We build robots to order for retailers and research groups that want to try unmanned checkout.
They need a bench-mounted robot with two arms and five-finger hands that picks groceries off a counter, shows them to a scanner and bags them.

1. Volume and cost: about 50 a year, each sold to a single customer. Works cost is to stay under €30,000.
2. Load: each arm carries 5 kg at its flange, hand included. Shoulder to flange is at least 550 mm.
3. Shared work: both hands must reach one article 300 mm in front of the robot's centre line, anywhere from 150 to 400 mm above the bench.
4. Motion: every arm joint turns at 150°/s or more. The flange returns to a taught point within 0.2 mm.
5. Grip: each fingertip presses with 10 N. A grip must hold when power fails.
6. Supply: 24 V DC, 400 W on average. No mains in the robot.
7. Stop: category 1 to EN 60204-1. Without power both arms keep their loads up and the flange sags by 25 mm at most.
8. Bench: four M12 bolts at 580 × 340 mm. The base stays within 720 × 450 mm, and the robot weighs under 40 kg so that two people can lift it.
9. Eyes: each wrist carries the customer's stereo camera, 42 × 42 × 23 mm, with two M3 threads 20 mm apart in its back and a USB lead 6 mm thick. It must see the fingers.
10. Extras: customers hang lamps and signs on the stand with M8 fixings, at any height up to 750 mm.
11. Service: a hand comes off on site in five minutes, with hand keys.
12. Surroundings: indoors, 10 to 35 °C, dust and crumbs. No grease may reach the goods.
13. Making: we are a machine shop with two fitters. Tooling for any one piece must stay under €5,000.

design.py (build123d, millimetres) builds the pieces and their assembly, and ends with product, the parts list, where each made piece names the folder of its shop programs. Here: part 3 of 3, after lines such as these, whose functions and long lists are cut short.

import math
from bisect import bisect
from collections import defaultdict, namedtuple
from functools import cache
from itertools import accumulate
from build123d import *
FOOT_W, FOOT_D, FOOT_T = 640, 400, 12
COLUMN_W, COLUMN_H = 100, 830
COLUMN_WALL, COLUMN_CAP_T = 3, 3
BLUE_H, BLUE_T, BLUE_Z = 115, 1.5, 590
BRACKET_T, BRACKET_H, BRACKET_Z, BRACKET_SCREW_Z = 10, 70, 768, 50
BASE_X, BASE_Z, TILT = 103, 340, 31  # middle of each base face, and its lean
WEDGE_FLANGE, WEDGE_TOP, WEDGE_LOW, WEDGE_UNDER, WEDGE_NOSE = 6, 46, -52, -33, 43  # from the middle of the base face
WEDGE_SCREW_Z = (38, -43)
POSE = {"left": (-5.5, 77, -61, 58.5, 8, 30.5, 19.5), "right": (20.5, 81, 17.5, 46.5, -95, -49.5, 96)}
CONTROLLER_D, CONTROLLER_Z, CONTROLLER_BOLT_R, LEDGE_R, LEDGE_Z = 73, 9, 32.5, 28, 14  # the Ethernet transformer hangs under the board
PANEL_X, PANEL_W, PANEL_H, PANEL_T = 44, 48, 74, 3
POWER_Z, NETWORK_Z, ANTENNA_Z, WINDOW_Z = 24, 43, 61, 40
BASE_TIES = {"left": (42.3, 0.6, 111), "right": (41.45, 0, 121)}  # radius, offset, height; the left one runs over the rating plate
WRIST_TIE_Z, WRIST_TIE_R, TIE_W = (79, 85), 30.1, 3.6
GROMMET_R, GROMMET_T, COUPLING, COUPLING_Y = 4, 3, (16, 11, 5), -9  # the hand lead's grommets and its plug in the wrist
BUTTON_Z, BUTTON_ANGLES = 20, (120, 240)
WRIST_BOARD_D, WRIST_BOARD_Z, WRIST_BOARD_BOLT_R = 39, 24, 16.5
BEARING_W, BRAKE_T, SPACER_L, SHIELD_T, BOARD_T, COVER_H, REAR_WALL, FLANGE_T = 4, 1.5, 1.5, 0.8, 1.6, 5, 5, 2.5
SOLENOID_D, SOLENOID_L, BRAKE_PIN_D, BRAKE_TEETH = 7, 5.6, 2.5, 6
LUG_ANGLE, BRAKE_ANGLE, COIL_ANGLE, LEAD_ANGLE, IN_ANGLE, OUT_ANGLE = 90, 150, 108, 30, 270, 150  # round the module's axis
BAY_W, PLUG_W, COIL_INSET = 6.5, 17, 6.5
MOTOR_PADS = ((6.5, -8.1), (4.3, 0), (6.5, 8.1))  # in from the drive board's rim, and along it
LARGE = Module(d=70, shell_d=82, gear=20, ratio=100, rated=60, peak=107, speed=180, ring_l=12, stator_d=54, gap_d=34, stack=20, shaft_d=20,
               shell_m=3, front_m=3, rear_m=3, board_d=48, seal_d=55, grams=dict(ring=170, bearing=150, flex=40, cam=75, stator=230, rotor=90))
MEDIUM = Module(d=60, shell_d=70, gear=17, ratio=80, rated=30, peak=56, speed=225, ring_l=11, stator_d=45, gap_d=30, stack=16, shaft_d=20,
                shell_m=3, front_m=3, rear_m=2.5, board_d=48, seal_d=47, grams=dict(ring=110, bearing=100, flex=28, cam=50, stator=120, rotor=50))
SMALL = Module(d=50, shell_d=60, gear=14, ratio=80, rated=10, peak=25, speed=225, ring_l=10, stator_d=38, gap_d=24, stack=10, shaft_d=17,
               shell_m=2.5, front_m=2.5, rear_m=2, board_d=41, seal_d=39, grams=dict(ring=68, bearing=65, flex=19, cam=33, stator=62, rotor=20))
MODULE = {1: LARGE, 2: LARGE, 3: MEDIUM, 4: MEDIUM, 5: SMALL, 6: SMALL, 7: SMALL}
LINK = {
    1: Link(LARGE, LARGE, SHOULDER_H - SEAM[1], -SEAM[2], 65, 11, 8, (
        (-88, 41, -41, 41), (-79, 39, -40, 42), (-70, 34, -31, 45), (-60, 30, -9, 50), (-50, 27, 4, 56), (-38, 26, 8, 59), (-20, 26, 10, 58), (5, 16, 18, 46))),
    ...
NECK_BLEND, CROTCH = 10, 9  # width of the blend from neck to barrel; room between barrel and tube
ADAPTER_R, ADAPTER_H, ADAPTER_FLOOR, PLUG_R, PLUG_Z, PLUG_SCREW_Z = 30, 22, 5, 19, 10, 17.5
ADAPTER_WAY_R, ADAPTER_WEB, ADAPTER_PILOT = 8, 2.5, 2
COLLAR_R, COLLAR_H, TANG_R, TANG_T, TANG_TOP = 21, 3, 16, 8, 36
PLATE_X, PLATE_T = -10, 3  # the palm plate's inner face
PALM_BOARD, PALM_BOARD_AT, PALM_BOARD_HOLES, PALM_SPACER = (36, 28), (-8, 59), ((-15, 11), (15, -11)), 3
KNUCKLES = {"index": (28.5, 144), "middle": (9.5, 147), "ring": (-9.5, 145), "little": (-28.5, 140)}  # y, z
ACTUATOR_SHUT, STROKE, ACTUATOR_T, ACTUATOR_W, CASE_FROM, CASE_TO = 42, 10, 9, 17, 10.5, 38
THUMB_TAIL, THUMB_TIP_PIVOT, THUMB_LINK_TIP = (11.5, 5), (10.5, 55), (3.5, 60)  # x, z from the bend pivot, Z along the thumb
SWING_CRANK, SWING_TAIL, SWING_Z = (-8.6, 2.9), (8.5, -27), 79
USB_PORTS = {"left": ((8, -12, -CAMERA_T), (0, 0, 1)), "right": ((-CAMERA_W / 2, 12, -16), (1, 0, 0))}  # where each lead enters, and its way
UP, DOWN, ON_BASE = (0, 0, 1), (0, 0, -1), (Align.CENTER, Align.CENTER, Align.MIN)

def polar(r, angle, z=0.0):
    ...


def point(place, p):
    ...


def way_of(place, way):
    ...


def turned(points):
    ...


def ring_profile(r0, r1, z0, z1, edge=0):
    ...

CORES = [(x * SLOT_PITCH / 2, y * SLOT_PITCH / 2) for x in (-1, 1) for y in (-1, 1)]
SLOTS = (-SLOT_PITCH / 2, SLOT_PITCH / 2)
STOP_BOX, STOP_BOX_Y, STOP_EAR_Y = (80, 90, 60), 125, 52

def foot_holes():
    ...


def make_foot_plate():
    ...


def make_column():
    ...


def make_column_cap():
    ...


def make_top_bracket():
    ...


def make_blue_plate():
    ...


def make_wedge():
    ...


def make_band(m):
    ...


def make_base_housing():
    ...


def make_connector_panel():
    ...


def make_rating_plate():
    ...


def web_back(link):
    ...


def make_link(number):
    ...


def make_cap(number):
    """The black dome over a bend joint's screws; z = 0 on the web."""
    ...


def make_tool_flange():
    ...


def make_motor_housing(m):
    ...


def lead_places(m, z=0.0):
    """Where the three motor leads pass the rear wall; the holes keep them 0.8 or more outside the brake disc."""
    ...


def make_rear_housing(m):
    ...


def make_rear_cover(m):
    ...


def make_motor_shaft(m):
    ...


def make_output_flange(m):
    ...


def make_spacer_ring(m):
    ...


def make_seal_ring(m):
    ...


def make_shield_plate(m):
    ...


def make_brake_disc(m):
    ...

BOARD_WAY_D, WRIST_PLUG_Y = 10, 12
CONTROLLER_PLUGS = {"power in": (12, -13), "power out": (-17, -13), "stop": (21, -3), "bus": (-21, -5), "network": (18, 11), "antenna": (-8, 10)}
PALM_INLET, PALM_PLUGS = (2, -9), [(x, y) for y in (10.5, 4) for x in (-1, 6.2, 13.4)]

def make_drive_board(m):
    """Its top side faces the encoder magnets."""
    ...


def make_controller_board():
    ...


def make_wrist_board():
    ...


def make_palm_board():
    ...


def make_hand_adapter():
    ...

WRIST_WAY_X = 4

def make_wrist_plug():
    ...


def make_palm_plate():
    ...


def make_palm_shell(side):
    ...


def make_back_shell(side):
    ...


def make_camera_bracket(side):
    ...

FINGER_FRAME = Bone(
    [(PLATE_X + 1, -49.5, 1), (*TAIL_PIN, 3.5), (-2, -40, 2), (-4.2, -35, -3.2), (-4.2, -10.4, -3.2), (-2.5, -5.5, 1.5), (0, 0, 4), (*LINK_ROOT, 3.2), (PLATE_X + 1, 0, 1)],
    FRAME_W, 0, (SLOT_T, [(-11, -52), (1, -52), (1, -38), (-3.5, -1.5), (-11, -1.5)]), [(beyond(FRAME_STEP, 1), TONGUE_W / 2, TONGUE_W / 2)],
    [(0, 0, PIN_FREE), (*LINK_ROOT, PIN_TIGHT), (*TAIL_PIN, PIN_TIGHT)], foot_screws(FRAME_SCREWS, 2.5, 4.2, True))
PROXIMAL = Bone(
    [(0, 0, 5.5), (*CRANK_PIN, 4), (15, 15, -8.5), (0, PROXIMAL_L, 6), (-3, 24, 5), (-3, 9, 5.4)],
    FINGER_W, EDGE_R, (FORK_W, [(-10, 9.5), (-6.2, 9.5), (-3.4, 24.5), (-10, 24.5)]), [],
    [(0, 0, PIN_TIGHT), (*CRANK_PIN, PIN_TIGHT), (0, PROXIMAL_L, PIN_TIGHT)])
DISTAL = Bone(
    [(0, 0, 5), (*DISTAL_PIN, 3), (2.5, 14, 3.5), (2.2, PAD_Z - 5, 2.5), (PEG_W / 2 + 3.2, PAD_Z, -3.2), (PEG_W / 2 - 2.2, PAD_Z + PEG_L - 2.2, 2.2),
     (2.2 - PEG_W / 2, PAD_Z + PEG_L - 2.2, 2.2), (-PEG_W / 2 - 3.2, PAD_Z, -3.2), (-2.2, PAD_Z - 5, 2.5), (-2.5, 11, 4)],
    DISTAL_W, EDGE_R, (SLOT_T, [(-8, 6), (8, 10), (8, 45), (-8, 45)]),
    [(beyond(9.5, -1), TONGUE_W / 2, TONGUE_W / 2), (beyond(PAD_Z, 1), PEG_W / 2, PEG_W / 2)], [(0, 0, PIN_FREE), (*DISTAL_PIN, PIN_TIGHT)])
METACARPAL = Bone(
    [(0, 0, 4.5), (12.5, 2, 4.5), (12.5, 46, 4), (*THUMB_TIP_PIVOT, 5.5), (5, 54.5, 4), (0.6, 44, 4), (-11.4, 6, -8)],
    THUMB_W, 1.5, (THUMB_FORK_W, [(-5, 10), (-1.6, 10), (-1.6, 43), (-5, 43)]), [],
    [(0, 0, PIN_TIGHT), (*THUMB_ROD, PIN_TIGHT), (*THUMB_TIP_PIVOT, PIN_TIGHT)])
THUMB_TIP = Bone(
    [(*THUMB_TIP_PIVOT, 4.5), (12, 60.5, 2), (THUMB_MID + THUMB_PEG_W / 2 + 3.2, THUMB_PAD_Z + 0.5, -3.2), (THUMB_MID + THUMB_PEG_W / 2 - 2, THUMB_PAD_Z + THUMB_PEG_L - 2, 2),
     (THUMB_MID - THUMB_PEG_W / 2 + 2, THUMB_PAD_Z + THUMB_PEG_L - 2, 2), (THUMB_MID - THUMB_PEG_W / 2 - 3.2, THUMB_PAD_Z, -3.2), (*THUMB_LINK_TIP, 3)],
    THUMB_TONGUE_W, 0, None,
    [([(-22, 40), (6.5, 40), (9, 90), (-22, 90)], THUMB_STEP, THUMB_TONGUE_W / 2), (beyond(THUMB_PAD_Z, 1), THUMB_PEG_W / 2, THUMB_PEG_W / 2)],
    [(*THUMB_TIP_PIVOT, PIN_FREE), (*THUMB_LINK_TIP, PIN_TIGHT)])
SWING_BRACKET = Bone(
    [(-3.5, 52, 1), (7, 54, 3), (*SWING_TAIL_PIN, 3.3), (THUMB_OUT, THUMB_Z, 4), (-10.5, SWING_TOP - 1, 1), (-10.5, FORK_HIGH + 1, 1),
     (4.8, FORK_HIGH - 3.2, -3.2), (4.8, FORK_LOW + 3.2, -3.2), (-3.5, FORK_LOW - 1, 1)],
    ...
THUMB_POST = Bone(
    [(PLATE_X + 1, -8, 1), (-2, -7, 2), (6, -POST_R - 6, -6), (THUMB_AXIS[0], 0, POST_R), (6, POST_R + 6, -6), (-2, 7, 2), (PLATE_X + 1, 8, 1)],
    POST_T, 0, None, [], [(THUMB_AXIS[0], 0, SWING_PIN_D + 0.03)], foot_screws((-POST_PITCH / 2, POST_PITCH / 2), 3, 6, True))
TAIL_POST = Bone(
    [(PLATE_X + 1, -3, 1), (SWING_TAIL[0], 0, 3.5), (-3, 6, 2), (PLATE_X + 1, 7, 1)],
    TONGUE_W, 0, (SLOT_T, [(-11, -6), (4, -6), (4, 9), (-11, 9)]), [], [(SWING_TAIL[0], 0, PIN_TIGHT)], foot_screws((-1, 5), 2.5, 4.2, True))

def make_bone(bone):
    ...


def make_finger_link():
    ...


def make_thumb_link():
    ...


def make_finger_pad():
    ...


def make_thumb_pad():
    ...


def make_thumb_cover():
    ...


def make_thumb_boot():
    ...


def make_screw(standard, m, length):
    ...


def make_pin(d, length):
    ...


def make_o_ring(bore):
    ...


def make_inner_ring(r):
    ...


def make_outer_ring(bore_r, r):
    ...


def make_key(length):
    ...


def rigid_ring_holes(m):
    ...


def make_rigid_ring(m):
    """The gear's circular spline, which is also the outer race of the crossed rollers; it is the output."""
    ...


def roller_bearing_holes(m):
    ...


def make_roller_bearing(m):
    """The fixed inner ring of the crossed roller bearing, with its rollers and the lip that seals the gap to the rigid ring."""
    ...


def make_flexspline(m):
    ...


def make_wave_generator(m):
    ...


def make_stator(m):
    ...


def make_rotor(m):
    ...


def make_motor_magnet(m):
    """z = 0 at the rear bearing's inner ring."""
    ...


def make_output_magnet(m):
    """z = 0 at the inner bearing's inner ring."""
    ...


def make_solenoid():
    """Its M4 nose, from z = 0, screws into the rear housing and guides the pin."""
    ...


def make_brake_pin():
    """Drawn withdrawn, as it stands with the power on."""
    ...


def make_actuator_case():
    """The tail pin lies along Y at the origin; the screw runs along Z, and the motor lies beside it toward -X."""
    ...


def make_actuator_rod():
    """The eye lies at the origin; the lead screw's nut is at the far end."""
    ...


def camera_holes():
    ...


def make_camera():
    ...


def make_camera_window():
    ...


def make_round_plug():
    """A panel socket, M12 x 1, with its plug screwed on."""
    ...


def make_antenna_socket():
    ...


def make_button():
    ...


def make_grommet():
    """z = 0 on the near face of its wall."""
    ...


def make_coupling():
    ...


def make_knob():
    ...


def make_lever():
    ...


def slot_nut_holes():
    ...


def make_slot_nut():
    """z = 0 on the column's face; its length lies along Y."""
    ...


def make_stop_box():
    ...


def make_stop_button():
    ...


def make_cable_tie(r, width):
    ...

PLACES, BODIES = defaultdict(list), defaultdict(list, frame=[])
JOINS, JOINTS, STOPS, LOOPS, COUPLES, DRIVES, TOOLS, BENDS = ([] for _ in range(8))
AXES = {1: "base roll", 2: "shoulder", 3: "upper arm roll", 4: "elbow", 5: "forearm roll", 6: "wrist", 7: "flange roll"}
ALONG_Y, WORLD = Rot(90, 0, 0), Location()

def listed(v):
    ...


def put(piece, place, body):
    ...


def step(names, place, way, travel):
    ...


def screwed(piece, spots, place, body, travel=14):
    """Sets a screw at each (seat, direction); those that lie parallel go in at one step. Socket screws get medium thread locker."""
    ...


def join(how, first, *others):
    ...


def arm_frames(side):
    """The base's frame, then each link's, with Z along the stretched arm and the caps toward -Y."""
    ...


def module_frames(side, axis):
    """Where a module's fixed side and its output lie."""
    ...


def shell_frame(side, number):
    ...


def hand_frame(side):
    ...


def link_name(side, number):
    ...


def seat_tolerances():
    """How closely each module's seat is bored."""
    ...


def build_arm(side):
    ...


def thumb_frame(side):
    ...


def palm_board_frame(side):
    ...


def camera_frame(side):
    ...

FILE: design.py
def build_stand():
    column, top = put("Column", Pos(0, 0, FOOT_T), "frame"), Pos(0, 0, FOOT_T + COLUMN_H)
    steps = [{"put": [column]}, step(put("Foot plate", WORLD, "frame"), WORLD, DOWN, 20), *screwed("Countersunk screw M10x30", foot_holes()[0].spots, WORLD, "frame", 40)]
    for turn in (WORLD, Rot(0, 0, 180)):
        face = turn * Plane((COLUMN_W / 2, 0, 0), (0, 1, 0), (1, 0, 0)).location
        for piece, place, heights, thickness, screw in (
                ("Wedge", turn * Pos(BASE_X, 0, BASE_Z), [BASE_Z + z for z in WEDGE_SCREW_Z], WEDGE_FLANGE, "Button screw M8x16"),
                ("Top bracket", face * Pos(0, BRACKET_Z, 0), [BRACKET_Z + BRACKET_SCREW_Z], BRACKET_T, "Button screw M8x20")):
            steps += [step([put("Slot nut", face * Pos(y, z, 0), "frame") for y in SLOTS], WORLD, UP, COLUMN_H + 40 - z) for z in sorted(heights)]
            steps += [step(put(piece, place, "frame"), face, UP, 20), *screwed(screw, [((y, z, thickness), DOWN) for y in SLOTS for z in heights], face, "frame", 25)]
    blue = put("Blue plate", Pos(0, -COLUMN_W / 2, BLUE_Z + BLUE_H / 2) * ALONG_Y, "frame")
    join("glue", blue, column)
    box = Pos(0, STOP_BOX_Y, FOOT_T)
    return steps + [step(put("Column cap", top, "frame"), top, UP, 10), *screwed("Button screw M10x20", [((x, y, COLUMN_CAP_T), DOWN) for x, y in CORES], top, "frame", 25),
                    step(blue, WORLD, (0, -1, 0), 10), step([put("Stop box", box, "frame"), put("Stop button", box * Pos(0, 0, STOP_BOX[2]), "frame")], box, UP, 30),
                    *screwed("Cap screw M4x10", [((0, side * STOP_EAR_Y, 3), DOWN) for side in (-1, 1)], box, "frame", 90)]


def copies(name, shape):
    return [place * shape for place in PLACES[name]]


# ---------------------------------------------------------------- cables
SLEEVE_D, USB_D, POWER_D, NETWORK_D, SUPPLY_D = 17, 6, 7.5, 5.5, 10
MOTOR_WIRE_D, BRAKE_WIRE_D, SIGNAL_D, HAND_LEAD_D = 1.1, 0.6, 1.3, 2
BEND = 3.2  # least bend radius, in diameters
# The way of each camera's lead, as link, x, y, z: in its corrugated sleeve up the arm, then bare round the wrist.
SLEEVE_WAY = {
    "left": [(0, 124, 128, 118), (0, 188, 105, 173), (0, 221, 75, 259), (0, 205, 52, 358), (0, 197, 46, 426), (1, 230, 70, 483), (2, 293, 68, 523), (2, 366, 45, 549),
             (3, 436, 10, 551), (4, 500, -22, 516), (4, 538, -72, 459), (5, 552, -122, 397), (6, 568, -150, 339), (6, 573, -200, 296)],
    "right": [(0, -90, 125, 150), (0, -150, 75, 285), (0, -185, 55, 354), (0, -214, 40, 418), (1, -271, 42, 484), (2, -329, 20, 534), (2, -375, -35, 558),
              (3, -393, -122, 521), (3, -405, -156, 452), (4, -419, -170, 382), (5, -432, -185, 314), (6, -440, -228, 280)]}
USB_WAY = {"left": [(6, 565, -236, 290), (6, 552, -264, 324), (6, 530, -284, 357), (7, 500, -300, 385), (7, 465, -312, 395), (7, 435, -326, 381)],
           "right": [(6, -451, -256, 255), (6, -475, -268, 228), (6, -512, -268, 222), (6, -538, -268, 248), (6, -535, -277, 285), (7, -518, -302, 305), (7, -496, -350, 314)]}
# Before its sleeve each lead lies in a loose loop, which pays out as the arm stretches and rolls
SLACK_WAY = {"left": [(0, 105, 160, 30), (0, 160, 176, 20), (0, 193, 184, 38), (0, 193, 190, 74), (0, 160, 194, 92), (0, 120, 192, 94), (0, 94, 172, 97), (0, 97, 143, 105)],
             "right": [(0, -105, 160, 30), (0, -160, 176, 20), (0, -193, 184, 38), (0, -193, 190, 74), (0, -160, 192, 92), (0, -115, 184, 95), (0, -84, 153, 113)]}


def on(body, place, *points):
    return [(body, point(place, p)) for p in points]


def lead(d, finish, corners):
    """A cable that runs straight from corner to corner (body, point) and rounds each."""
    runs = [b - a for (_, a), (_, b) in zip(corners, corners[1:])]
    ways = [run.normalized() for run in runs]
    turns = [math.radians(a.get_angle(b)) for a, b in zip(ways, ways[1:])]
    needs = [0, *(BEND * d * math.tan(turn / 2) for turn in turns), 0]
    shares = [min(1, 0.98 * run.length / max(a + b, 1e-6)) for run, a, b in zip(runs, needs, needs[1:])]
    through = [(*corners[0], ways[0])]
    for k, (body, corner) in enumerate(corners[1:-1]):
        cut = needs[k + 1] * min(shares[k:k + 2])
        before, after = ways[k:k + 2]
        crest = [(corner + (after - before).normalized() * cut * math.tan(turns[k] / 4), (before + after).normalized())] if turns[k] > 0.9 else []
        for at, way in ((corner - before * cut, before), *crest, (corner + after * cut, after)):
            if (at - through[-1][1]).length > d / 2 and (at - corners[-1][1]).length > d / 2:
                through.append((body, at, way))
    return {"d": d, "finish": finish, "through": [[body, listed(at), listed(way)] for body, at, way in [*through, (*corners[-1], ways[-1])]]}


def hanging(d, finish, points, first=None, last=None):
    """A cable that curves freely through the points; first and last are its directions at the ends."""
    ways = [first, *[None] * (len(points) - 2), last]
    return {"d": d, "finish": finish, "through": [[body, listed(at), *([] if way is None else [listed(Vector(way).normalized())])] for (body, at), way in zip(points, ways)]}


def beside_axis(angle, r, across, z):
    return polar(r, angle, z) + polar(across, angle + 90)


def chain_wire(side, axis, lane):
    """One of the three leads from the board of this axis, through its output shaft and its link, to the next board"""
    body, across = link_name(side, axis), 2 * lane
    d = 1.7 if lane and axis < 4 else SIGNAL_D
    r = BEND * d
    if axis:
        m, (fixed, output) = MODULE[axis], module_frames(side, axis)
        plug_z, bore = m.cover_z - 1.2, Vector(m.way_r * (-1 if lane else 1), lane * (d / 2 + 0.05))
        behind = point(fixed.inverse() * output, bore + (0, 0, plug_z - 2.05 * r))
        start = on(link_name(side, axis - 1), fixed, *(beside_axis(OUT_ANGLE, m.board_r + out, across, z) for out, z in ((-2.5, plug_z), (r - 1, plug_z), (r - 1, behind.Z))), behind)
        start += on(body, output, bore + (0, 0, m.magnet_z), bore + (0, 0, m.face_z))
    else:
        x, y = CONTROLLER_PLUGS["power out" if lane else "bus"]
        start = on(body, arm_frames(side)[0], *[(x + 2.5 * (lane + abs(lane)), y, z) for z in (CONTROLLER_Z + (10.5 if lane else 4), 32)], (across, -31, 62))
    if axis == 7:
        z = WRIST_BOARD_Z - BOARD_T - 2.2
        return d, start + on(body, output, bore + (0, 0, m.face_z + 3.2), (across, WRIST_PLUG_Y + 3, z))
    m, inlet = MODULE[axis + 1], module_frames(side, axis + 1)[0]
    plug_z = m.cover_z - 1.2
    if axis % 2:
        link = LINK[axis]
        z, _, inner, outer = link.neck[4]
        middle = on(body, output, bore + (0, 0, MODULE[axis].face_z + 7)) + on(body, shell_frame(side, axis), (across, (inner + outer) / 2 + 4, z))
    elif axis:
        link, over = LINK[axis], web_back(LINK[axis]) + 2.5
        middle = on(body, output, bore + (0, 0, over), (across - 1.5, link.bend.shell_r + CROTCH, over))
    else:
        middle = []
    return d, start + middle + on(body, inlet, *(beside_axis(IN_ANGLE, m.board_r + out, across, plug_z) for out in (r + (4 if axis % 2 else -0.5), -2.5)))


def module_wires(side, axis):
    """The three motor leads and the brake's two"""
    m, body, fixed = MODULE[axis], link_name(side, axis - 1), module_frames(side, axis)[0]
    wires = []
    for colour, hole, (inset, across) in zip(("yellow", "blue", "green"), lead_places(m), MOTOR_PADS):
        pad = beside_axis(LEAD_ANGLE, m.board_r - inset, across, m.board_z + 0.7)
        wires.append(lead(MOTOR_WIRE_D, f"{colour} plastic", on(body, fixed, hole + (0, 0, m.brake_z + 0.5), hole + (0, 0, m.wall_z - 1.8), pad)))
    for k in (0, 1):
        coil = polar(m.pin_r, BRAKE_ANGLE, m.wall_z - 1.3) + polar(SOLENOID_D / 2, BRAKE_ANGLE - 105 - 20 * k)
        wires.append(lead(BRAKE_WIRE_D, "white plastic", on(body, fixed, coil, polar(m.board_r - COIL_INSET, COIL_ANGLE, m.board_z + 4.4) - (0, 1.27 * k, 0))))
    return wires


def base_wires(side):
    """From the sockets in the panel to the controller; the antenna's lead plugs into the radio module itself"""
    wires, inside = [], PANEL_X + PANEL_T - 8
    for plug, z, d, colour, y, pin, high in (("power in", POWER_Z, 2.2, "black", -3, 0, 11), ("power in", POWER_Z, 2.2, "red", 0, 5, 11), ("stop", POWER_Z, 1.6, "grey", 3, 0, 4),
                                             ("network", NETWORK_Z, 2.6, "blue", 0, 0, 4), ("antenna", ANTENNA_Z, SIGNAL_D, "grey", 0, 0, 4)):
        end = Vector(*CONTROLLER_PLUGS[plug], CONTROLLER_Z + high) + (pin, 0, 0)
        wires.append(lead(d, f"{colour} plastic", on("frame", arm_frames(side)[0], (inside + 2 * (plug == "antenna"), y, z), (inside - 11, y, z), end)))
    return wires


def hand_wires(side):
    """Buttons and hand on the wrist board, and the six actuators on the palm board"""
    body, hand, board, flange = link_name(side, 7), hand_frame(side), palm_board_frame(side), module_frames(side, 7)[1]
    out, under = 1 if side == "right" else -1, WRIST_BOARD_Z - BOARD_T - 3.2
    wires = [lead(1, "grey plastic", on(body, flange, polar(SMALL.shell_r - 9, angle, BUTTON_Z), *corners, (x, 0, under)))
             for angle, corners, x in zip(BUTTON_ANGLES, ([(-8, 11, BUTTON_Z - 1)], [(-6, -11, BUTTON_Z - 1), (6, -7, BUTTON_Z - 2)]), (-10, 10))]
    # the hand lead lies in a loop in the adapter, so that the hand lifts off far enough to be unplugged
    end, low = COUPLING[0] / 2, ADAPTER_WEB + COUPLING[2] / 2
    wires.append(lead(HAND_LEAD_D, "black plastic", on(body, flange, (0, -WRIST_PLUG_Y - 3, under + 0.3), (0, 0, under - 3.5))
                      + on(body, hand, (0, 0, low), (-3, 15, low), (-15, 10, low), (-15, COUPLING_Y, low), (-end, COUPLING_Y, low))))
    wires.append(lead(HAND_LEAD_D, "black plastic", on(
        body, hand, (end, COUPLING_Y, low), (15, COUPLING_Y, low), (15, 8, low), (0, 17, low), (-10, 7, 7), (WRIST_WAY_X, 0, ADAPTER_H - 8), (WRIST_WAY_X, 0, TANG_TOP))
                      + on(body, board, (PALM_INLET[0], PALM_INLET[1] - 3, BOARD_T + 2.6))))
    # the plugs from the little finger's side on: the far row takes three fingers, the near row the thumb's swing, the index and the thumb's bend
    far, near = ([on(body, board, (x, y, BOARD_T + 3.2)) for x, y in row[::out]] for row in (PALM_PLUGS[:3], PALM_PLUGS[3:]))
    for plug, finger in zip((*far, near[1]), ("little", "ring", "middle", "index")):
        y, z = KNUCKLES[finger]
        inward, start = -math.copysign(1, y), point(hand.inverse(), plug[0][1])
        over = [(1.5, start.Y + 5 * out, start.Z + 5)] * (finger == "index")
        wires.append(lead(SIGNAL_D, "grey plastic", plug + on(
            body, hand, *over, (PLATE_X + 3.6, start.Y + 5 * out, SWING_Z - 3), (PLATE_X + 3.6, start.Y + 5 * out, SWING_Z + 7),
            (-4, out * (y + 9 * inward), z - 50), (-2, out * (y + 8 * inward), z - 39), (0, out * (y + (ACTUATOR_T / 2 + 0.7) * inward), z - 33))))
    wires.append(lead(SIGNAL_D, "grey plastic", near[0] + on(body, hand, (4, out * -10, 66)) + on(f"{side} thumb swing case", hand, (4, out * -12, SWING_Z - ACTUATOR_T / 2))))
    wires.append(lead(SIGNAL_D, "grey plastic", near[2] + on(body, hand, (5, out * 6, 63), (19, out * 11, 75))
                      + on(f"{side} thumb bracket", thumb_frame(side), (-5, out * -4.5, 4.4)) + on(f"{side} thumb bend case", thumb_frame(side), (4, out * -2, 8), (4, out * -2, THUMB_TAIL[1] + CASE_FROM))))
    return wires


def outer_cables(side):
    out, base, camera = 1 if side == "left" else -1, arm_frames(side)[0], camera_frame(side)

    def socket(y):
        return on("frame", WORLD, (out * STOP_BOX[0] / 2, STOP_BOX_Y + y, FOOT_T + STOP_BOX[2] / 2))

    slack, sleeve, bare = ([(link_name(side, link), Vector(at)) for link, *at in way[side]] for way in (SLACK_WAY, SLEEVE_WAY, USB_WAY))
    port, way = USB_PORTS[side]
    first, last = sleeve[1][1] - sleeve[0][1], bare[0][1] - sleeve[-2][1]
    return [
        *(hanging(d, "black rubber", socket(y) + on("frame", WORLD, (out * (165 + more), 55 + more, 128), (out * (230 + more), 10 + more, 245))
                  + on("frame", base, (PANEL_X + PANEL_T + 34, 0, z)), (out, 0, 0), way_of(base, (-1, 0, 0)))
          for d, y, z, more in ((POWER_D, -28, POWER_Z, 0), (NETWORK_D, -5, NETWORK_Z, 9))),
        hanging(USB_D, "#7a4a78 rubber", socket(22) + slack + sleeve[:1], (out, 0, 0), first), hanging(SLEEVE_D, "black rubber", sleeve, first, last),
        hanging(USB_D, "#7a4a78 rubber", sleeve[-1:] + bare + on(link_name(side, 7), camera, port), last, way_of(camera, way))]


def cables():
    back = STOP_BOX_Y + STOP_BOX[1] / 2
    found = [hanging(SUPPLY_D, "black rubber", on("frame", WORLD, (0, back, FOOT_T + 15), (0, back + 130, SUPPLY_D / 2)), (0, 1, 0), (0, 1, 0))]
    for side in POSE:
        found += outer_cables(side) + base_wires(side) + hand_wires(side) + [wire for axis in MODULE for wire in module_wires(side, axis)]
        for axis in range(8):
            for lane, colour in ((1, "red"), (-1, "black"), (0, "yellow")):
                d, corners = chain_wire(side, axis, lane)
                found.append(lead(d, f"{colour} plastic", corners))
    return found


def made(folder, material, finish, **more):
    return {"folder": folder, "material": material, "finish": finish, **more}


def bought(name, finish=None, grams=None, threads=None, **more):
    return {key: value for key, value in {"bought": name, "finish": finish, "grams": grams, "threads": threads, **more}.items() if value}


def male(d, pitch, z, start=0):
    return [{"male": True, "d": d, "pitch": pitch, "from": [0, 0, start], "to": [0, 0, z]}]


def female(patterns):
    return [{"male": False, "d": holes.d, "pitch": holes.pitch, "from": listed(Vector(at)), "to": listed(Vector(at) + Vector(way) * holes.thread)}
            for holes in patterns for at, way in holes.spots]


def gear_part(m, part, holes=()):
    """The teeth are those of the catalogue size; the rings are ordered to the module's diameter and holes."""
    return bought(f"strain wave reducer size {m.gear}, ratio {m.ratio}, high-torque hat type with sealed crossed roller bearing", "steel", m.grams[part], female(holes))


def motor_part(m, part, finish):
    return bought(f"frameless brushless torque motor {round(2 * m.stator_r)} x {m.stack}, 24 V", finish, m.grams[part])


def stance(side, angles=(0,) * 7, closed=0, spread=0):
    return {**{f"{side} {name}": angle for name, angle in zip(AXES.values(), angles)}, **{f"{side} {finger} finger": -5.5 * closed for finger in KNUCKLES},
            f"{side} thumb bend": 3 * closed, f"{side} thumb swing": -5 * spread}


RIGHT_PICK, RIGHT_LIFT, RIGHT_SCAN = (15, 28, 0, -18, 5, -4, 5), (5, 5, 25, 40, 23, -5, -39), (22, 5, -5, 41, 35, -30, -90)
LEFT_NEAR, LEFT_PICK, LEFT_LIFT = (-23, 12, 39, -10, 88, -69, 59), (-30, 34, 40, -30, 90, -78, 57), (-23, 3, 35, 38, 65, -84, 103)


if __name__ == "__main__":
    order = build_stand() + build_arm("left") + build_arm("right")
    assembly = Compound(children=[
        *copies("Foot plate", make_foot_plate()),  # Foot plate
        *copies("Column", make_column()),  # Column
        *copies("Column cap", make_column_cap()),  # Column cap
        *copies("Top bracket", make_top_bracket()),  # Top bracket
        *copies("Blue plate", make_blue_plate()),  # Blue plate
        *copies("Wedge", make_wedge()),  # Wedge
        *copies("Base housing", make_base_housing()),  # Base housing
        *copies("Connector panel", make_connector_panel()),  # Connector panel
        *copies("Rating plate", make_rating_plate()),  # Rating plate
        *copies("Shoulder shell", make_link(1)),  # Shoulder shell
        *copies("Upper arm shell", make_link(2)),  # Upper arm shell
        *copies("Elbow shell", make_link(3)),  # Elbow shell
        *copies("Forearm shell", make_link(4)),  # Forearm shell
        *copies("Wrist shell", make_link(5)),  # Wrist shell
        *copies("Wrist roll shell", make_link(6)),  # Wrist roll shell
        *copies("Shoulder cap", make_cap(2)),  # Shoulder cap
        *copies("Elbow cap", make_cap(4)),  # Elbow cap
        *copies("Wrist cap", make_cap(6)),  # Wrist cap
        *copies("Band 82", make_band(LARGE)),  # Band 82
        *copies("Band 70", make_band(MEDIUM)),  # Band 70
        *copies("Band 60", make_band(SMALL)),  # Band 60
        *copies("Tool flange", make_tool_flange()),  # Tool flange
        *copies("Motor housing 70", make_motor_housing(LARGE)),  # Motor housing 70
        *copies("Rear housing 70", make_rear_housing(LARGE)),  # Rear housing 70
        *copies("Motor shaft 70", make_motor_shaft(LARGE)),  # Motor shaft 70

        *copies("Output flange 70", make_output_flange(LARGE)),  # Output flange 70
        *copies("Motor housing 60", make_motor_housing(MEDIUM)),  # Motor housing 60
        *copies("Rear housing 60", make_rear_housing(MEDIUM)),  # Rear housing 60
        *copies("Motor shaft 60", make_motor_shaft(MEDIUM)),  # Motor shaft 60
        *copies("Output flange 60", make_output_flange(MEDIUM)),  # Output flange 60
        *copies("Motor housing 50", make_motor_housing(SMALL)),  # Motor housing 50
        *copies("Rear housing 50", make_rear_housing(SMALL)),  # Rear housing 50
        *copies("Motor shaft 50", make_motor_shaft(SMALL)),  # Motor shaft 50
        *copies("Output flange 50", make_output_flange(SMALL)),  # Output flange 50
        *copies("Rear cover 48", make_rear_cover(MEDIUM)),  # Rear cover 48
        *copies("Shield plate 48", make_shield_plate(MEDIUM)),  # Shield plate 48
        *copies("Brake disc 20", make_brake_disc(MEDIUM)),  # Brake disc 20
        *copies("Spacer ring 20", make_spacer_ring(MEDIUM)),  # Spacer ring 20
        *copies("Shaft seal ring 20", make_seal_ring(MEDIUM)),  # Shaft seal ring 20
        *copies("Drive board 48", make_drive_board(MEDIUM)),  # Drive board 48
        *copies("Rear cover 41", make_rear_cover(SMALL)),  # Rear cover 41
        *copies("Shield plate 41", make_shield_plate(SMALL)),  # Shield plate 41
        *copies("Brake disc 17", make_brake_disc(SMALL)),  # Brake disc 17
        *copies("Spacer ring 17", make_spacer_ring(SMALL)),  # Spacer ring 17
        *copies("Shaft seal ring 17", make_seal_ring(SMALL)),  # Shaft seal ring 17
        *copies("Drive board 41", make_drive_board(SMALL)),  # Drive board 41
        *copies("Controller board", make_controller_board()),  # Controller board
        *copies("Wrist board", make_wrist_board()),  # Wrist board
        *copies("Palm board", make_palm_board()),  # Palm board
        *copies("Hand adapter", make_hand_adapter()),  # Hand adapter
        *copies("Wrist plug", make_wrist_plug()),  # Wrist plug
        *copies("Palm plate", make_palm_plate()),  # Palm plate
        *copies("Left palm shell", make_palm_shell("left")),  # Left palm shell
        *copies("Left back shell", make_back_shell("left")),  # Left back shell
        *copies("Left camera bracket", make_camera_bracket("left")),  # Left camera bracket
        *copies("Right palm shell", make_palm_shell("right")),  # Right palm shell
        *copies("Right back shell", make_back_shell("right")),  # Right back shell
        *copies("Right camera bracket", make_camera_bracket("right")),  # Right camera bracket
        *copies("Finger frame", make_bone(FINGER_FRAME)),  # Finger frame
        *copies("Finger proximal phalanx", make_bone(PROXIMAL)),  # Finger proximal phalanx
        *copies("Finger distal phalanx", make_bone(DISTAL)),  # Finger distal phalanx
        *copies("Thumb metacarpal", make_bone(METACARPAL)),  # Thumb metacarpal
        *copies("Thumb distal phalanx", make_bone(THUMB_TIP)),  # Thumb distal phalanx
        *copies("Thumb swing bracket", make_bone(SWING_BRACKET)),  # Thumb swing bracket
        *copies("Thumb post", make_bone(THUMB_POST)),  # Thumb post
        *copies("Actuator post", make_bone(TAIL_POST)),  # Actuator post
        *copies("Finger link", make_finger_link()),  # Finger link
        *copies("Thumb link", make_thumb_link()),  # Thumb link
        *copies("Finger pad", make_finger_pad()),  # Finger pad
        *copies("Thumb pad", make_thumb_pad()),  # Thumb pad
        *copies("Thumb cover", make_thumb_cover()),  # Thumb cover
        *copies("Thumb boot", make_thumb_boot()),  # Thumb boot
        *copies("Rigid ring 70", make_rigid_ring(LARGE)),  # Rigid ring 70
        *copies("Crossed roller bearing 70", make_roller_bearing(LARGE)),  # Crossed roller bearing 70
        *copies("Flexspline 70", make_flexspline(LARGE)),  # Flexspline 70
        *copies("Wave generator 70", make_wave_generator(LARGE)),  # Wave generator 70
        *copies("Stator 70", make_stator(LARGE)),  # Stator 70
        *copies("Rotor 70", make_rotor(LARGE)),  # Rotor 70
        *copies("Rigid ring 60", make_rigid_ring(MEDIUM)),  # Rigid ring 60
        *copies("Crossed roller bearing 60", make_roller_bearing(MEDIUM)),  # Crossed roller bearing 60
        *copies("Flexspline 60", make_flexspline(MEDIUM)),  # Flexspline 60
        *copies("Wave generator 60", make_wave_generator(MEDIUM)),  # Wave generator 60
        *copies("Stator 60", make_stator(MEDIUM)),  # Stator 60
        *copies("Rotor 60", make_rotor(MEDIUM)),  # Rotor 60
        *copies("Rigid ring 50", make_rigid_ring(SMALL)),  # Rigid ring 50
        *copies("Crossed roller bearing 50", make_roller_bearing(SMALL)),  # Crossed roller bearing 50
        *copies("Flexspline 50", make_flexspline(SMALL)),  # Flexspline 50
        *copies("Wave generator 50", make_wave_generator(SMALL)),  # Wave generator 50
        *copies("Stator 50", make_stator(SMALL)),  # Stator 50
        *copies("Rotor 50", make_rotor(SMALL)),  # Rotor 50
        *copies("Bearing 6704 inner ring", make_inner_ring(MEDIUM.shaft_r)),  # Bearing 6704 inner ring
        *copies("Bearing 6704 outer ring", make_outer_ring(MEDIUM.shaft_r, MEDIUM.bearing_r)),  # Bearing 6704 outer ring
        *copies("Bearing 6701 inner ring", make_inner_ring(MEDIUM.tube_r)),  # Bearing 6701 inner ring
        *copies("Bearing 6701 outer ring", make_outer_ring(MEDIUM.tube_r, MEDIUM.inner_bearing_r)),  # Bearing 6701 outer ring
        *copies("Motor encoder magnet 20", make_motor_magnet(MEDIUM)),  # Motor encoder magnet 20
        *copies("Output encoder magnet 12", make_output_magnet(MEDIUM)),  # Output encoder magnet 12
        *copies("Bearing 6703 inner ring", make_inner_ring(SMALL.shaft_r)),  # Bearing 6703 inner ring
        *copies("Bearing 6703 outer ring", make_outer_ring(SMALL.shaft_r, SMALL.bearing_r)),  # Bearing 6703 outer ring
        *copies("Bearing 6700 inner ring", make_inner_ring(SMALL.tube_r)),  # Bearing 6700 inner ring
        *copies("Bearing 6700 outer ring", make_outer_ring(SMALL.tube_r, SMALL.inner_bearing_r)),  # Bearing 6700 outer ring
        *copies("Motor encoder magnet 17", make_motor_magnet(SMALL)),  # Motor encoder magnet 17
        *copies("Output encoder magnet 10", make_output_magnet(SMALL)),  # Output encoder magnet 10
        *copies("Brake solenoid", make_solenoid()),  # Brake solenoid
        *copies("Brake pin", make_brake_pin()),  # Brake pin
        *copies("Actuator case", make_actuator_case()),  # Actuator case
        *copies("Actuator rod", make_actuator_rod()),  # Actuator rod
        *copies("Wrist camera", make_camera()),  # Wrist camera
        *copies("Camera window", make_camera_window()),  # Camera window
        *copies("Power connector", make_round_plug()),  # Power connector
        *copies("Network connector", make_round_plug()),  # Network connector
        *copies("Antenna socket", make_antenna_socket()),  # Antenna socket
        *copies("Guiding button", make_button()),  # Guiding button
        *copies("Wrist lock screw", make_knob()),  # Wrist lock screw
        *copies("Wrist clamp lever", make_lever()),  # Wrist clamp lever
        *copies("Slot nut", make_slot_nut()),  # Slot nut
        *copies("Stop box", make_stop_box()),  # Stop box
        *copies("Stop button", make_stop_button()),  # Stop button
        *copies("Grommet", make_grommet()),  # Grommet
        *copies("Hand lead plug", make_coupling()),  # Hand lead plug
        *copies("Board spacer", turned(ring_profile(1.1, 2, 0, PALM_SPACER))),  # Board spacer
        *copies("Left base cable tie", make_cable_tie(BASE_TIES["left"][0], TIE_W)),  # Left base cable tie
        *copies("Right base cable tie", make_cable_tie(BASE_TIES["right"][0], TIE_W)),  # Right base cable tie
        *copies("Wrist cable tie", make_cable_tie(WRIST_TIE_R, TIE_W)),  # Wrist cable tie
        *copies("O-ring 19x1", make_o_ring(19)),  # O-ring 19x1
        *copies("O-ring 22x1", make_o_ring(22)),  # O-ring 22x1
        *copies("O-ring 39x1", make_o_ring(39)),  # O-ring 39x1
        *copies("O-ring 47x1", make_o_ring(47)),  # O-ring 47x1
        *copies("O-ring 55x1", make_o_ring(55)),  # O-ring 55x1
        *copies("Key 2x2x6", make_key(6)),  # Key 2x2x6
        *copies("Key 2x2x12", make_key(12)),  # Key 2x2x12
        *copies("Pin 2.5x8", make_pin(2.5, 8)),  # Pin 2.5x8
        *copies("Pin 2.5x12", make_pin(2.5, 12)),  # Pin 2.5x12
        *copies("Pin 2.5x14", make_pin(2.5, 14)),  # Pin 2.5x14
        *copies("Pin 2.5x18", make_pin(2.5, 18)),  # Pin 2.5x18
        *copies("Pin 4x22", make_pin(4, 22)),  # Pin 4x22
        *copies("Dowel 4x10", make_pin(4, 10)),  # Dowel 4x10
        *copies("Countersunk screw M3x8", make_screw("ISO14581", 3, 8)),  # Countersunk screw M3x8
        *copies("Countersunk screw M3x10", make_screw("ISO14581", 3, 10)),  # Countersunk screw M3x10
        *copies("Cap screw M2x5", make_screw("ISO4762", 2, 5)),  # Cap screw M2x5
        *copies("Cap screw M2x6", make_screw("ISO4762", 2, 6)),  # Cap screw M2x6
        *copies("Cap screw M2x8", make_screw("ISO4762", 2, 8)),  # Cap screw M2x8
        *copies("Cap screw M2x10", make_screw("ISO4762", 2, 10)),  # Cap screw M2x10
        *copies("Cap screw M2.5x8", make_screw("ISO4762", 2.5, 8)),  # Cap screw M2.5x8
        *copies("Cap screw M2.5x12", make_screw("ISO4762", 2.5, 12)),  # Cap screw M2.5x12
        *copies("Cap screw M3x10", make_screw("ISO4762", 3, 10)),  # Cap screw M3x10
        *copies("Cap screw M3x12", make_screw("ISO4762", 3, 12)),  # Cap screw M3x12
        *copies("Cap screw M4x10", make_screw("ISO4762", 4, 10)),  # Cap screw M4x10
        *copies("Cap screw M4x12", make_screw("ISO4762", 4, 12)),  # Cap screw M4x12
        *copies("Cap screw M5x20", make_screw("ISO4762", 5, 20)),  # Cap screw M5x20
        *copies("Button screw M2.5x6", make_screw("ISO7380", 2.5, 6)),  # Button screw M2.5x6
        *copies("Button screw M3x6", make_screw("ISO7380", 3, 6)),  # Button screw M3x6
        *copies("Button screw M3x8", make_screw("ISO7380", 3, 8)),  # Button screw M3x8
        *copies("Button screw M8x16", make_screw("ISO7380", 8, 16)),  # Button screw M8x16
        *copies("Button screw M8x20", make_screw("ISO7380", 8, 20)),  # Button screw M8x20
        *copies("Button screw M10x20", make_screw("ISO7380", 10, 20)),  # Button screw M10x20
        *copies("Countersunk screw M2x6", make_screw("ISO10642", 2, 6)),  # Countersunk screw M2x6
        *copies("Countersunk screw M2.5x8", make_screw("ISO10642", 2.5, 8)),  # Countersunk screw M2.5x8
        *copies("Countersunk screw M3x16", make_screw("ISO10642", 3, 16)),  # Countersunk screw M3x16
        *copies("Countersunk screw M10x30", make_screw("ISO10642", 10, 30)),  # Countersunk screw M10x30
    ])
    product = {
        "name": "Dual-arm column robot with five-finger hands",
        "yearly": 50,
        "pieces": {
            "Foot plate": made("foot_plate", "aluminium 6061-T6", "aluminium"),
            "Column": made("column", "aluminium 6063-T6", "aluminium"),
            "Column cap": made("column_cap", "aluminium 6061-T6", "aluminium"),
            "Top bracket": made("top_bracket", "aluminium 6061-T6", "aluminium"),
            "Blue plate": made("blue_plate", "acrylic", "#12309c plastic"),
            "Wedge": made("wedge", "aluminium 6061-T6", "aluminium"),
            "Base housing": made("base_housing", "aluminium A356", "white paint"),
            "Connector panel": made("connector_panel", "aluminium 6061-T6", "dark grey paint"),
            "Rating plate": made("rating_plate", "aluminium 5052-H32", "#1c2c48 paint"),
            "Shoulder shell": made("shoulder_shell", "aluminium A356", "white paint"),
            "Upper arm shell": made("upper_arm_shell", "aluminium A356", "white paint"),
            "Elbow shell": made("elbow_shell", "aluminium A356", "white paint"),
            "Forearm shell": made("forearm_shell", "aluminium A356", "white paint"),
            "Wrist shell": made("wrist_shell", "aluminium A356", "white paint"),
            "Wrist roll shell": made("wrist_roll_shell", "aluminium A356", "white paint"),
            "Shoulder cap": made("shoulder_cap", "resin", "black plastic"),
            "Elbow cap": made("elbow_cap", "resin", "black plastic"),
            "Wrist cap": made("wrist_cap", "resin", "black plastic"),
            "Band 82": made("band_82", "silicone", "black rubber"),
            "Band 70": made("band_70", "silicone", "black rubber"),
            "Band 60": made("band_60", "silicone", "black rubber"),
            "Tool flange": made("tool_flange", "aluminium 6061-T6", "aluminium"),
            "Motor housing 70": made("motor_housing_70", "aluminium 6061-T6", "aluminium"),
            "Rear housing 70": made("rear_housing_70", "aluminium 6061-T6", "aluminium"),
            "Motor shaft 70": made("motor_shaft_70", "aluminium 7075-T6", "aluminium"),
            "Output flange 70": made("output_flange_70", "aluminium 7075-T6", "aluminium"),
            "Motor housing 60": made("motor_housing_60", "aluminium 6061-T6", "aluminium"),
            "Rear housing 60": made("rear_housing_60", "aluminium 6061-T6", "aluminium"),
            "Motor shaft 60": made("motor_shaft_60", "aluminium 7075-T6", "aluminium"),
            "Output flange 60": made("output_flange_60", "aluminium 7075-T6", "aluminium"),
            "Motor housing 50": made("motor_housing_50", "aluminium 6061-T6", "aluminium"),
            "Rear housing 50": made("rear_housing_50", "aluminium 6061-T6", "aluminium"),
            "Motor shaft 50": made("motor_shaft_50", "aluminium 7075-T6", "aluminium"),
            "Output flange 50": made("output_flange_50", "aluminium 7075-T6", "aluminium"),
            "Rear cover 48": made("rear_cover_48", "aluminium 6061-T6", "aluminium"),
            "Shield plate 48": made("shield_plate_48", "steel DC01", "zinc steel"),
            "Brake disc 20": made("brake_disc_20", "steel C45", "blackened steel"),
            "Spacer ring 20": made("spacer_ring_20", "aluminium 6061-T6", "aluminium"),
            "Shaft seal ring 20": made("shaft_seal_ring_20", "PTFE", "white plastic"),
            "Drive board 48": made("drive_board_48", "FR4", "green plastic"),
            "Rear cover 41": made("rear_cover_41", "aluminium 6061-T6", "aluminium"),
            "Shield plate 41": made("shield_plate_41", "steel DC01", "zinc steel"),
            "Brake disc 17": made("brake_disc_17", "steel C45", "blackened steel"),
            "Spacer ring 17": made("spacer_ring_17", "aluminium 6061-T6", "aluminium"),
            "Shaft seal ring 17": made("shaft_seal_ring_17", "PTFE", "white plastic"),
            "Drive board 41": made("drive_board_41", "FR4", "green plastic"),
            "Controller board": made("controller_board", "FR4", "green plastic"),
            "Wrist board": made("wrist_board", "FR4", "green plastic"),
            "Palm board": made("palm_board", "FR4", "green plastic"),
            "Hand adapter": made("hand_adapter", "aluminium 6061-T6", "chrome"),
            "Wrist plug": made("wrist_plug", "aluminium 6061-T6", "aluminium"),
            "Palm plate": made("palm_plate", "aluminium 7075-T6", "aluminium"),
            "Left palm shell": made("left_palm_shell", "resin", "white plastic"),
            "Left back shell": made("left_back_shell", "resin", "white plastic"),
            "Left camera bracket": made("left_camera_bracket", "resin", "white plastic"),
            "Right palm shell": made("right_palm_shell", "resin", "white plastic"),
            "Right back shell": made("right_back_shell", "resin", "white plastic"),
            "Right camera bracket": made("right_camera_bracket", "resin", "white plastic"),
            "Finger frame": made("finger_frame", "aluminium 7075-T6", "chrome"),
            "Finger proximal phalanx": made("finger_proximal_phalanx", "aluminium 7075-T6", "chrome"),
            "Finger distal phalanx": made("finger_distal_phalanx", "aluminium 7075-T6", "chrome"),
            "Thumb metacarpal": made("thumb_metacarpal", "aluminium 7075-T6", "chrome"),
            "Thumb distal phalanx": made("thumb_distal_phalanx", "aluminium 7075-T6", "chrome"),
            "Thumb swing bracket": made("thumb_swing_bracket", "aluminium 7075-T6", "aluminium"),
            "Thumb post": made("thumb_post", "aluminium 7075-T6", "aluminium"),
            "Actuator post": made("actuator_post", "aluminium 7075-T6", "aluminium"),
            "Finger link": made("finger_link", "stainless steel 304", "stainless steel"),
            "Thumb link": made("thumb_link", "stainless steel 304", "stainless steel"),
            "Finger pad": made("finger_pad", "rubber NBR", "#b4b4b4 rubber"),
            "Thumb pad": made("thumb_pad", "rubber NBR", "#b4b4b4 rubber"),
            "Thumb cover": made("thumb_cover", "resin", "white plastic"),
            "Thumb boot": made("thumb_boot", "rubber EPDM", "#e8e8e4 rubber"),
            "Rigid ring 70": gear_part(LARGE, "ring", rigid_ring_holes(LARGE)),
            "Crossed roller bearing 70": gear_part(LARGE, "bearing", roller_bearing_holes(LARGE)),
            "Flexspline 70": gear_part(LARGE, "flex"),
            "Wave generator 70": gear_part(LARGE, "cam"),
            "Stator 70": motor_part(LARGE, "stator", "copper"),
            "Rotor 70": motor_part(LARGE, "rotor", "steel"),
            "Rigid ring 60": gear_part(MEDIUM, "ring", rigid_ring_holes(MEDIUM)),
            "Crossed roller bearing 60": gear_part(MEDIUM, "bearing", roller_bearing_holes(MEDIUM)),
            "Flexspline 60": gear_part(MEDIUM, "flex"),
            "Wave generator 60": gear_part(MEDIUM, "cam"),
            "Stator 60": motor_part(MEDIUM, "stator", "copper"),
            "Rotor 60": motor_part(MEDIUM, "rotor", "steel"),
            "Rigid ring 50": gear_part(SMALL, "ring", rigid_ring_holes(SMALL)),
            "Crossed roller bearing 50": gear_part(SMALL, "bearing", roller_bearing_holes(SMALL)),
            "Flexspline 50": gear_part(SMALL, "flex"),
            "Wave generator 50": gear_part(SMALL, "cam"),
            "Stator 50": motor_part(SMALL, "stator", "copper"),
            "Rotor 50": motor_part(SMALL, "rotor", "steel"),
            # both rings of these bearings are pressed, so they have the larger clearance C3
            "Bearing 6704 inner ring": bought("ball bearing 6704-2RS C3, 20 x 27 x 4", "steel", 2.9),
            "Bearing 6704 outer ring": bought("ball bearing 6704-2RS C3, 20 x 27 x 4", "steel", 2.9),
            "Bearing 6701 inner ring": bought("ball bearing 6701-2RS C3, 12 x 18 x 4", "steel", 1.5),
            "Bearing 6701 outer ring": bought("ball bearing 6701-2RS C3, 12 x 18 x 4", "steel", 1.5),
            "Motor encoder magnet 20": bought("incremental encoder magnet ring, 16 bit, bore 20", "dark grey plastic", 3),
            "Output encoder magnet 12": bought("absolute encoder magnet ring, 18 bit, bore 12", "dark grey plastic", 1.5),
            "Bearing 6703 inner ring": bought("ball bearing 6703-2RS C3, 17 x 23 x 4", "steel", 2),
            "Bearing 6703 outer ring": bought("ball bearing 6703-2RS C3, 17 x 23 x 4", "steel", 2),
            "Bearing 6700 inner ring": bought("ball bearing 6700-2RS C3, 10 x 15 x 4", "steel", 0.9),
            "Bearing 6700 outer ring": bought("ball bearing 6700-2RS C3, 10 x 15 x 4", "steel", 0.9),
            "Motor encoder magnet 17": bought("incremental encoder magnet ring, 16 bit, bore 17", "dark grey plastic", 3),
            "Output encoder magnet 10": bought("absolute encoder magnet ring, 18 bit, bore 10", "dark grey plastic", 1.5),
            "Brake solenoid": bought("spring-applied pin brake, solenoid 24 V 1.5 W, holds 1.2 N m", "zinc steel", 1.7, male(4, 0.7, REAR_WALL)),
            "Brake pin": bought("spring-applied pin brake, solenoid 24 V 1.5 W, holds 1.2 N m", "steel", 0.3),
            "Actuator case": bought("micro linear servo actuator 12 V 6 W, stroke 10, 180 N: coreless motor, planetary gear, self-locking lead screw, potentiometer and driver", "black paint", 21),
            "Actuator rod": bought("micro linear servo actuator 12 V 6 W, stroke 10, 180 N: coreless motor, planetary gear, self-locking lead screw, potentiometer and driver", "brass", 3),
            "Wrist camera": bought("stereo depth camera 42 x 42 x 23, USB 3, 5 V 1.6 W", "aluminium", 55, female(camera_holes())),
            "Camera window": bought("stereo depth camera 42 x 42 x 23, USB 3, 5 V 1.6 W", "black plastic", 5),
            "Power connector": bought("M12 L-coded panel socket with plug, 5 poles, 63 V 16 A a pole", "stainless steel", 35, male(12, 1, -8)),
            "Network connector": bought("M12 D-coded Ethernet panel socket with moulded plug", "black plastic", 22, male(12, 1, -8)),
            "Antenna socket": bought("coaxial antenna panel socket", "brass", 3, male(6, 0.75, -6)),
            "Guiding button": bought("lit push button M8, 24 V 50 mA", "#58a8f0 plastic", 3, male(8, 0.75, -9)),
            "Wrist lock screw": bought("high-head thumb screw M3 x 16", "stainless steel", 3.5, male(3, 0.5, -16)),
            "Wrist clamp lever": bought("adjustable clamp lever with screw M3 x 16", "stainless steel", 6, male(3, 0.5, -16)),
            "Slot nut": bought("T-slot nut M8, slot 10", "zinc steel", 18, female(slot_nut_holes())),
            "Stop box": bought("emergency stop station: latching two-channel button, safety relay with reset and 0.5 s off-delay, contactors 24 V 2 x 30 A, fuses 2 x 10 A slow and 2 x 1 A", "#e0b818 plastic", 520),
            "Stop button": bought("emergency stop station: latching two-channel button, safety relay with reset and 0.5 s off-delay, contactors 24 V 2 x 30 A, fuses 2 x 10 A slow and 2 x 1 A", "#c0281e plastic", 30),
            "Grommet": bought("rubber grommet, bore 5, for a hole of 8 in a wall of 3", "black rubber", 0.3, material="rubber NBR"),
            "Hand lead plug": bought("wire-to-wire plug and socket, keyed, 4 poles, pitch 2, 3 A", "white plastic", 1),
            "Board spacer": bought("brass spacer 2.2 x 4 x 3", "brass", 0.2),
            "Left base cable tie": bought("nylon cable tie 3.6 x 370", "black plastic", 1.5),
            "Right base cable tie": bought("nylon cable tie 3.6 x 370", "black plastic", 1.5),
            "Wrist cable tie": bought("nylon cable tie 3.6 x 250", "black plastic", 1),
            "O-ring 19x1": bought("ORING 19x1"),
            "O-ring 22x1": bought("ORING 22x1"),
            "O-ring 39x1": bought("ORING 39x1"),
            "O-ring 47x1": bought("ORING 47x1"),
            "O-ring 55x1": bought("ORING 55x1"),
            "Key 2x2x6": bought("parallel key DIN 6885 B 2 x 2 x 6", "steel", 0.2),
            "Key 2x2x12": bought("parallel key DIN 6885 B 2 x 2 x 12", "steel", 0.4),
            "Pin 2.5x8": bought("hardened dowel pin ISO 8734 2.5 m6 x 8", "steel", 0.3),
            "Pin 2.5x12": bought("hardened dowel pin ISO 8734 2.5 m6 x 12", "steel", 0.5),
            "Pin 2.5x14": bought("hardened dowel pin ISO 8734 2.5 m6 x 14", "steel", 0.5),
            "Pin 2.5x18": bought("hardened dowel pin ISO 8734 2.5 m6 x 18", "steel", 0.7),
            "Pin 4x22": bought("hardened dowel pin ISO 8734 4 m6 x 22", "steel", 2.2),
            "Dowel 4x10": bought("ISO2338 4x10"),
            "Countersunk screw M3x8": bought("countersunk hexalobular screw ISO 14581 M3 x 8, class 10.9", "blackened steel", 0.4, male(3, 0.5, -8, -1.3)),
            "Countersunk screw M3x10": bought("countersunk hexalobular screw ISO 14581 M3 x 10, class 10.9", "blackened steel", 0.5, male(3, 0.5, -10, -1.3)),
            "Cap screw M2x5": bought("ISO4762 M2x5"),
            "Cap screw M2x6": bought("ISO4762 M2x6"),
            "Cap screw M2x8": bought("ISO4762 M2x8"),
            "Cap screw M2x10": bought("ISO4762 M2x10"),
            "Cap screw M2.5x8": bought("ISO4762 M2.5x8"),
            "Cap screw M2.5x12": bought("ISO4762 M2.5x12"),
            "Cap screw M3x10": bought("ISO4762 M3x10"),
            "Cap screw M3x12": bought("ISO4762 M3x12"),
            "Cap screw M4x10": bought("ISO4762 M4x10"),
            "Cap screw M4x12": bought("ISO4762 M4x12"),
            "Cap screw M5x20": bought("ISO4762 M5x20"),
            "Button screw M2.5x6": bought("ISO7380 M2.5x6"),
            "Button screw M3x6": bought("ISO7380 M3x6"),
            "Button screw M3x8": bought("ISO7380 M3x8"),
            "Button screw M8x16": bought("ISO7380 M8x16"),
            "Button screw M8x20": bought("ISO7380 M8x20"),
            "Button screw M10x20": bought("ISO7380 M10x20"),
            "Countersunk screw M2x6": bought("ISO10642 M2x6"),
            "Countersunk screw M2.5x8": bought("ISO10642 M2.5x8"),
            "Countersunk screw M3x16": bought("ISO10642 M3x16"),
            "Countersunk screw M10x30": bought("ISO10642 M10x30"),
        },
        "bodies": dict(BODIES), "joins": JOINS, "joints": JOINTS, "stops": STOPS, "loops": LOOPS, "couples": COUPLES, "bends": BENDS,
        "drives": DRIVES, "tools": TOOLS, "tolerances": seat_tolerances(),
        # Rails
        #   24 V, 27 A peak: from a SELV bench supply by the supply lead into the stop box.
        #   24 V motor rail, 7.5 A an arm on average and 13 A peak: 10 A slow fuse and contactor in the stop box, power lead, base socket, controller, then the red and black
        #     wires from drive board to drive board through one bore of each output shaft, and on to the wrist board.
        #     The controller keeps the sum to what the plugs bear: 13 A, and 6 A past the elbow. Its clamp burns the braking energy: 7.6 A at 28 V.
        #   24 V logic, 0.3 A an arm: 1 A fuse ahead of the contactor, in the same power lead, to the controller's 3.3 V converter.
        #   3.3 V, 0.3 A: a converter on each drive, wrist and palm board.
        #   24 V tool, 2 A: fused on the wrist board, by the hand lead to the palm board, which makes 12 V, 3 A for the actuators.
        #   5 V, 0.4 A: from the host by each camera's USB lead, which like the two network leads is drawn only as far as the stop box
        # Drivers and inputs
        #   Joint motor: the three-phase bridge of its own drive board (from the rail 13 A peak on the 48 board, 6 A on the 41), by three leads.
        #   Brake: a low-side switch with its diode on that board, by two white leads; the pin falls in when the rail drops.
        #   Encoders: both magnet rings are read by chips on that board; the yellow CAN pair runs through the shaft's other bore as one lead
        #   Hand actuator with its potentiometer: its own plug on the palm board, by a grey lead (12 V, serial line, 0 V).
        #   Guiding buttons: two plugs on the wrist board. There is no fan.
        #   Stop button, category 1: its third contact has each controller brake the motors; 0.5 s later both contactors open,
        #     which cuts every drive and drops the brake pins into standing discs.
        "cables": cables(),
        "order": order,
        "show": [
            {"move": {**stance("right", RIGHT_PICK, spread=1), **stance("left", LEFT_NEAR)}, "seconds": 1.2},
            {"move": {**stance("right", RIGHT_PICK, closed=1), **stance("left", LEFT_PICK, spread=1)}, "seconds": 0.8},
            {"move": {**stance("right", RIGHT_LIFT, closed=1), **stance("left", LEFT_PICK, closed=1)}, "seconds": 1},
            {"move": {**stance("right", RIGHT_SCAN, closed=1), **stance("left", LEFT_LIFT, closed=1)}, "seconds": 1.2},
            {"move": {**stance("right", closed=1), **stance("left", closed=1)}, "seconds": 1.3},
            {"move": {**stance("right"), **stance("left")}, "seconds": 0.6},
        ],
        "stands": False, "mounted": ["Foot plate-1"],  # by four M12 bolts that belong to the bench
        # two arms of 7.8 kg and two hands of 0.54 kg; the 18 kg of stand, adapters and cameras are an estimate
        "spec": {"grams": 34700, "volts": 24, "watts": 400},
    }
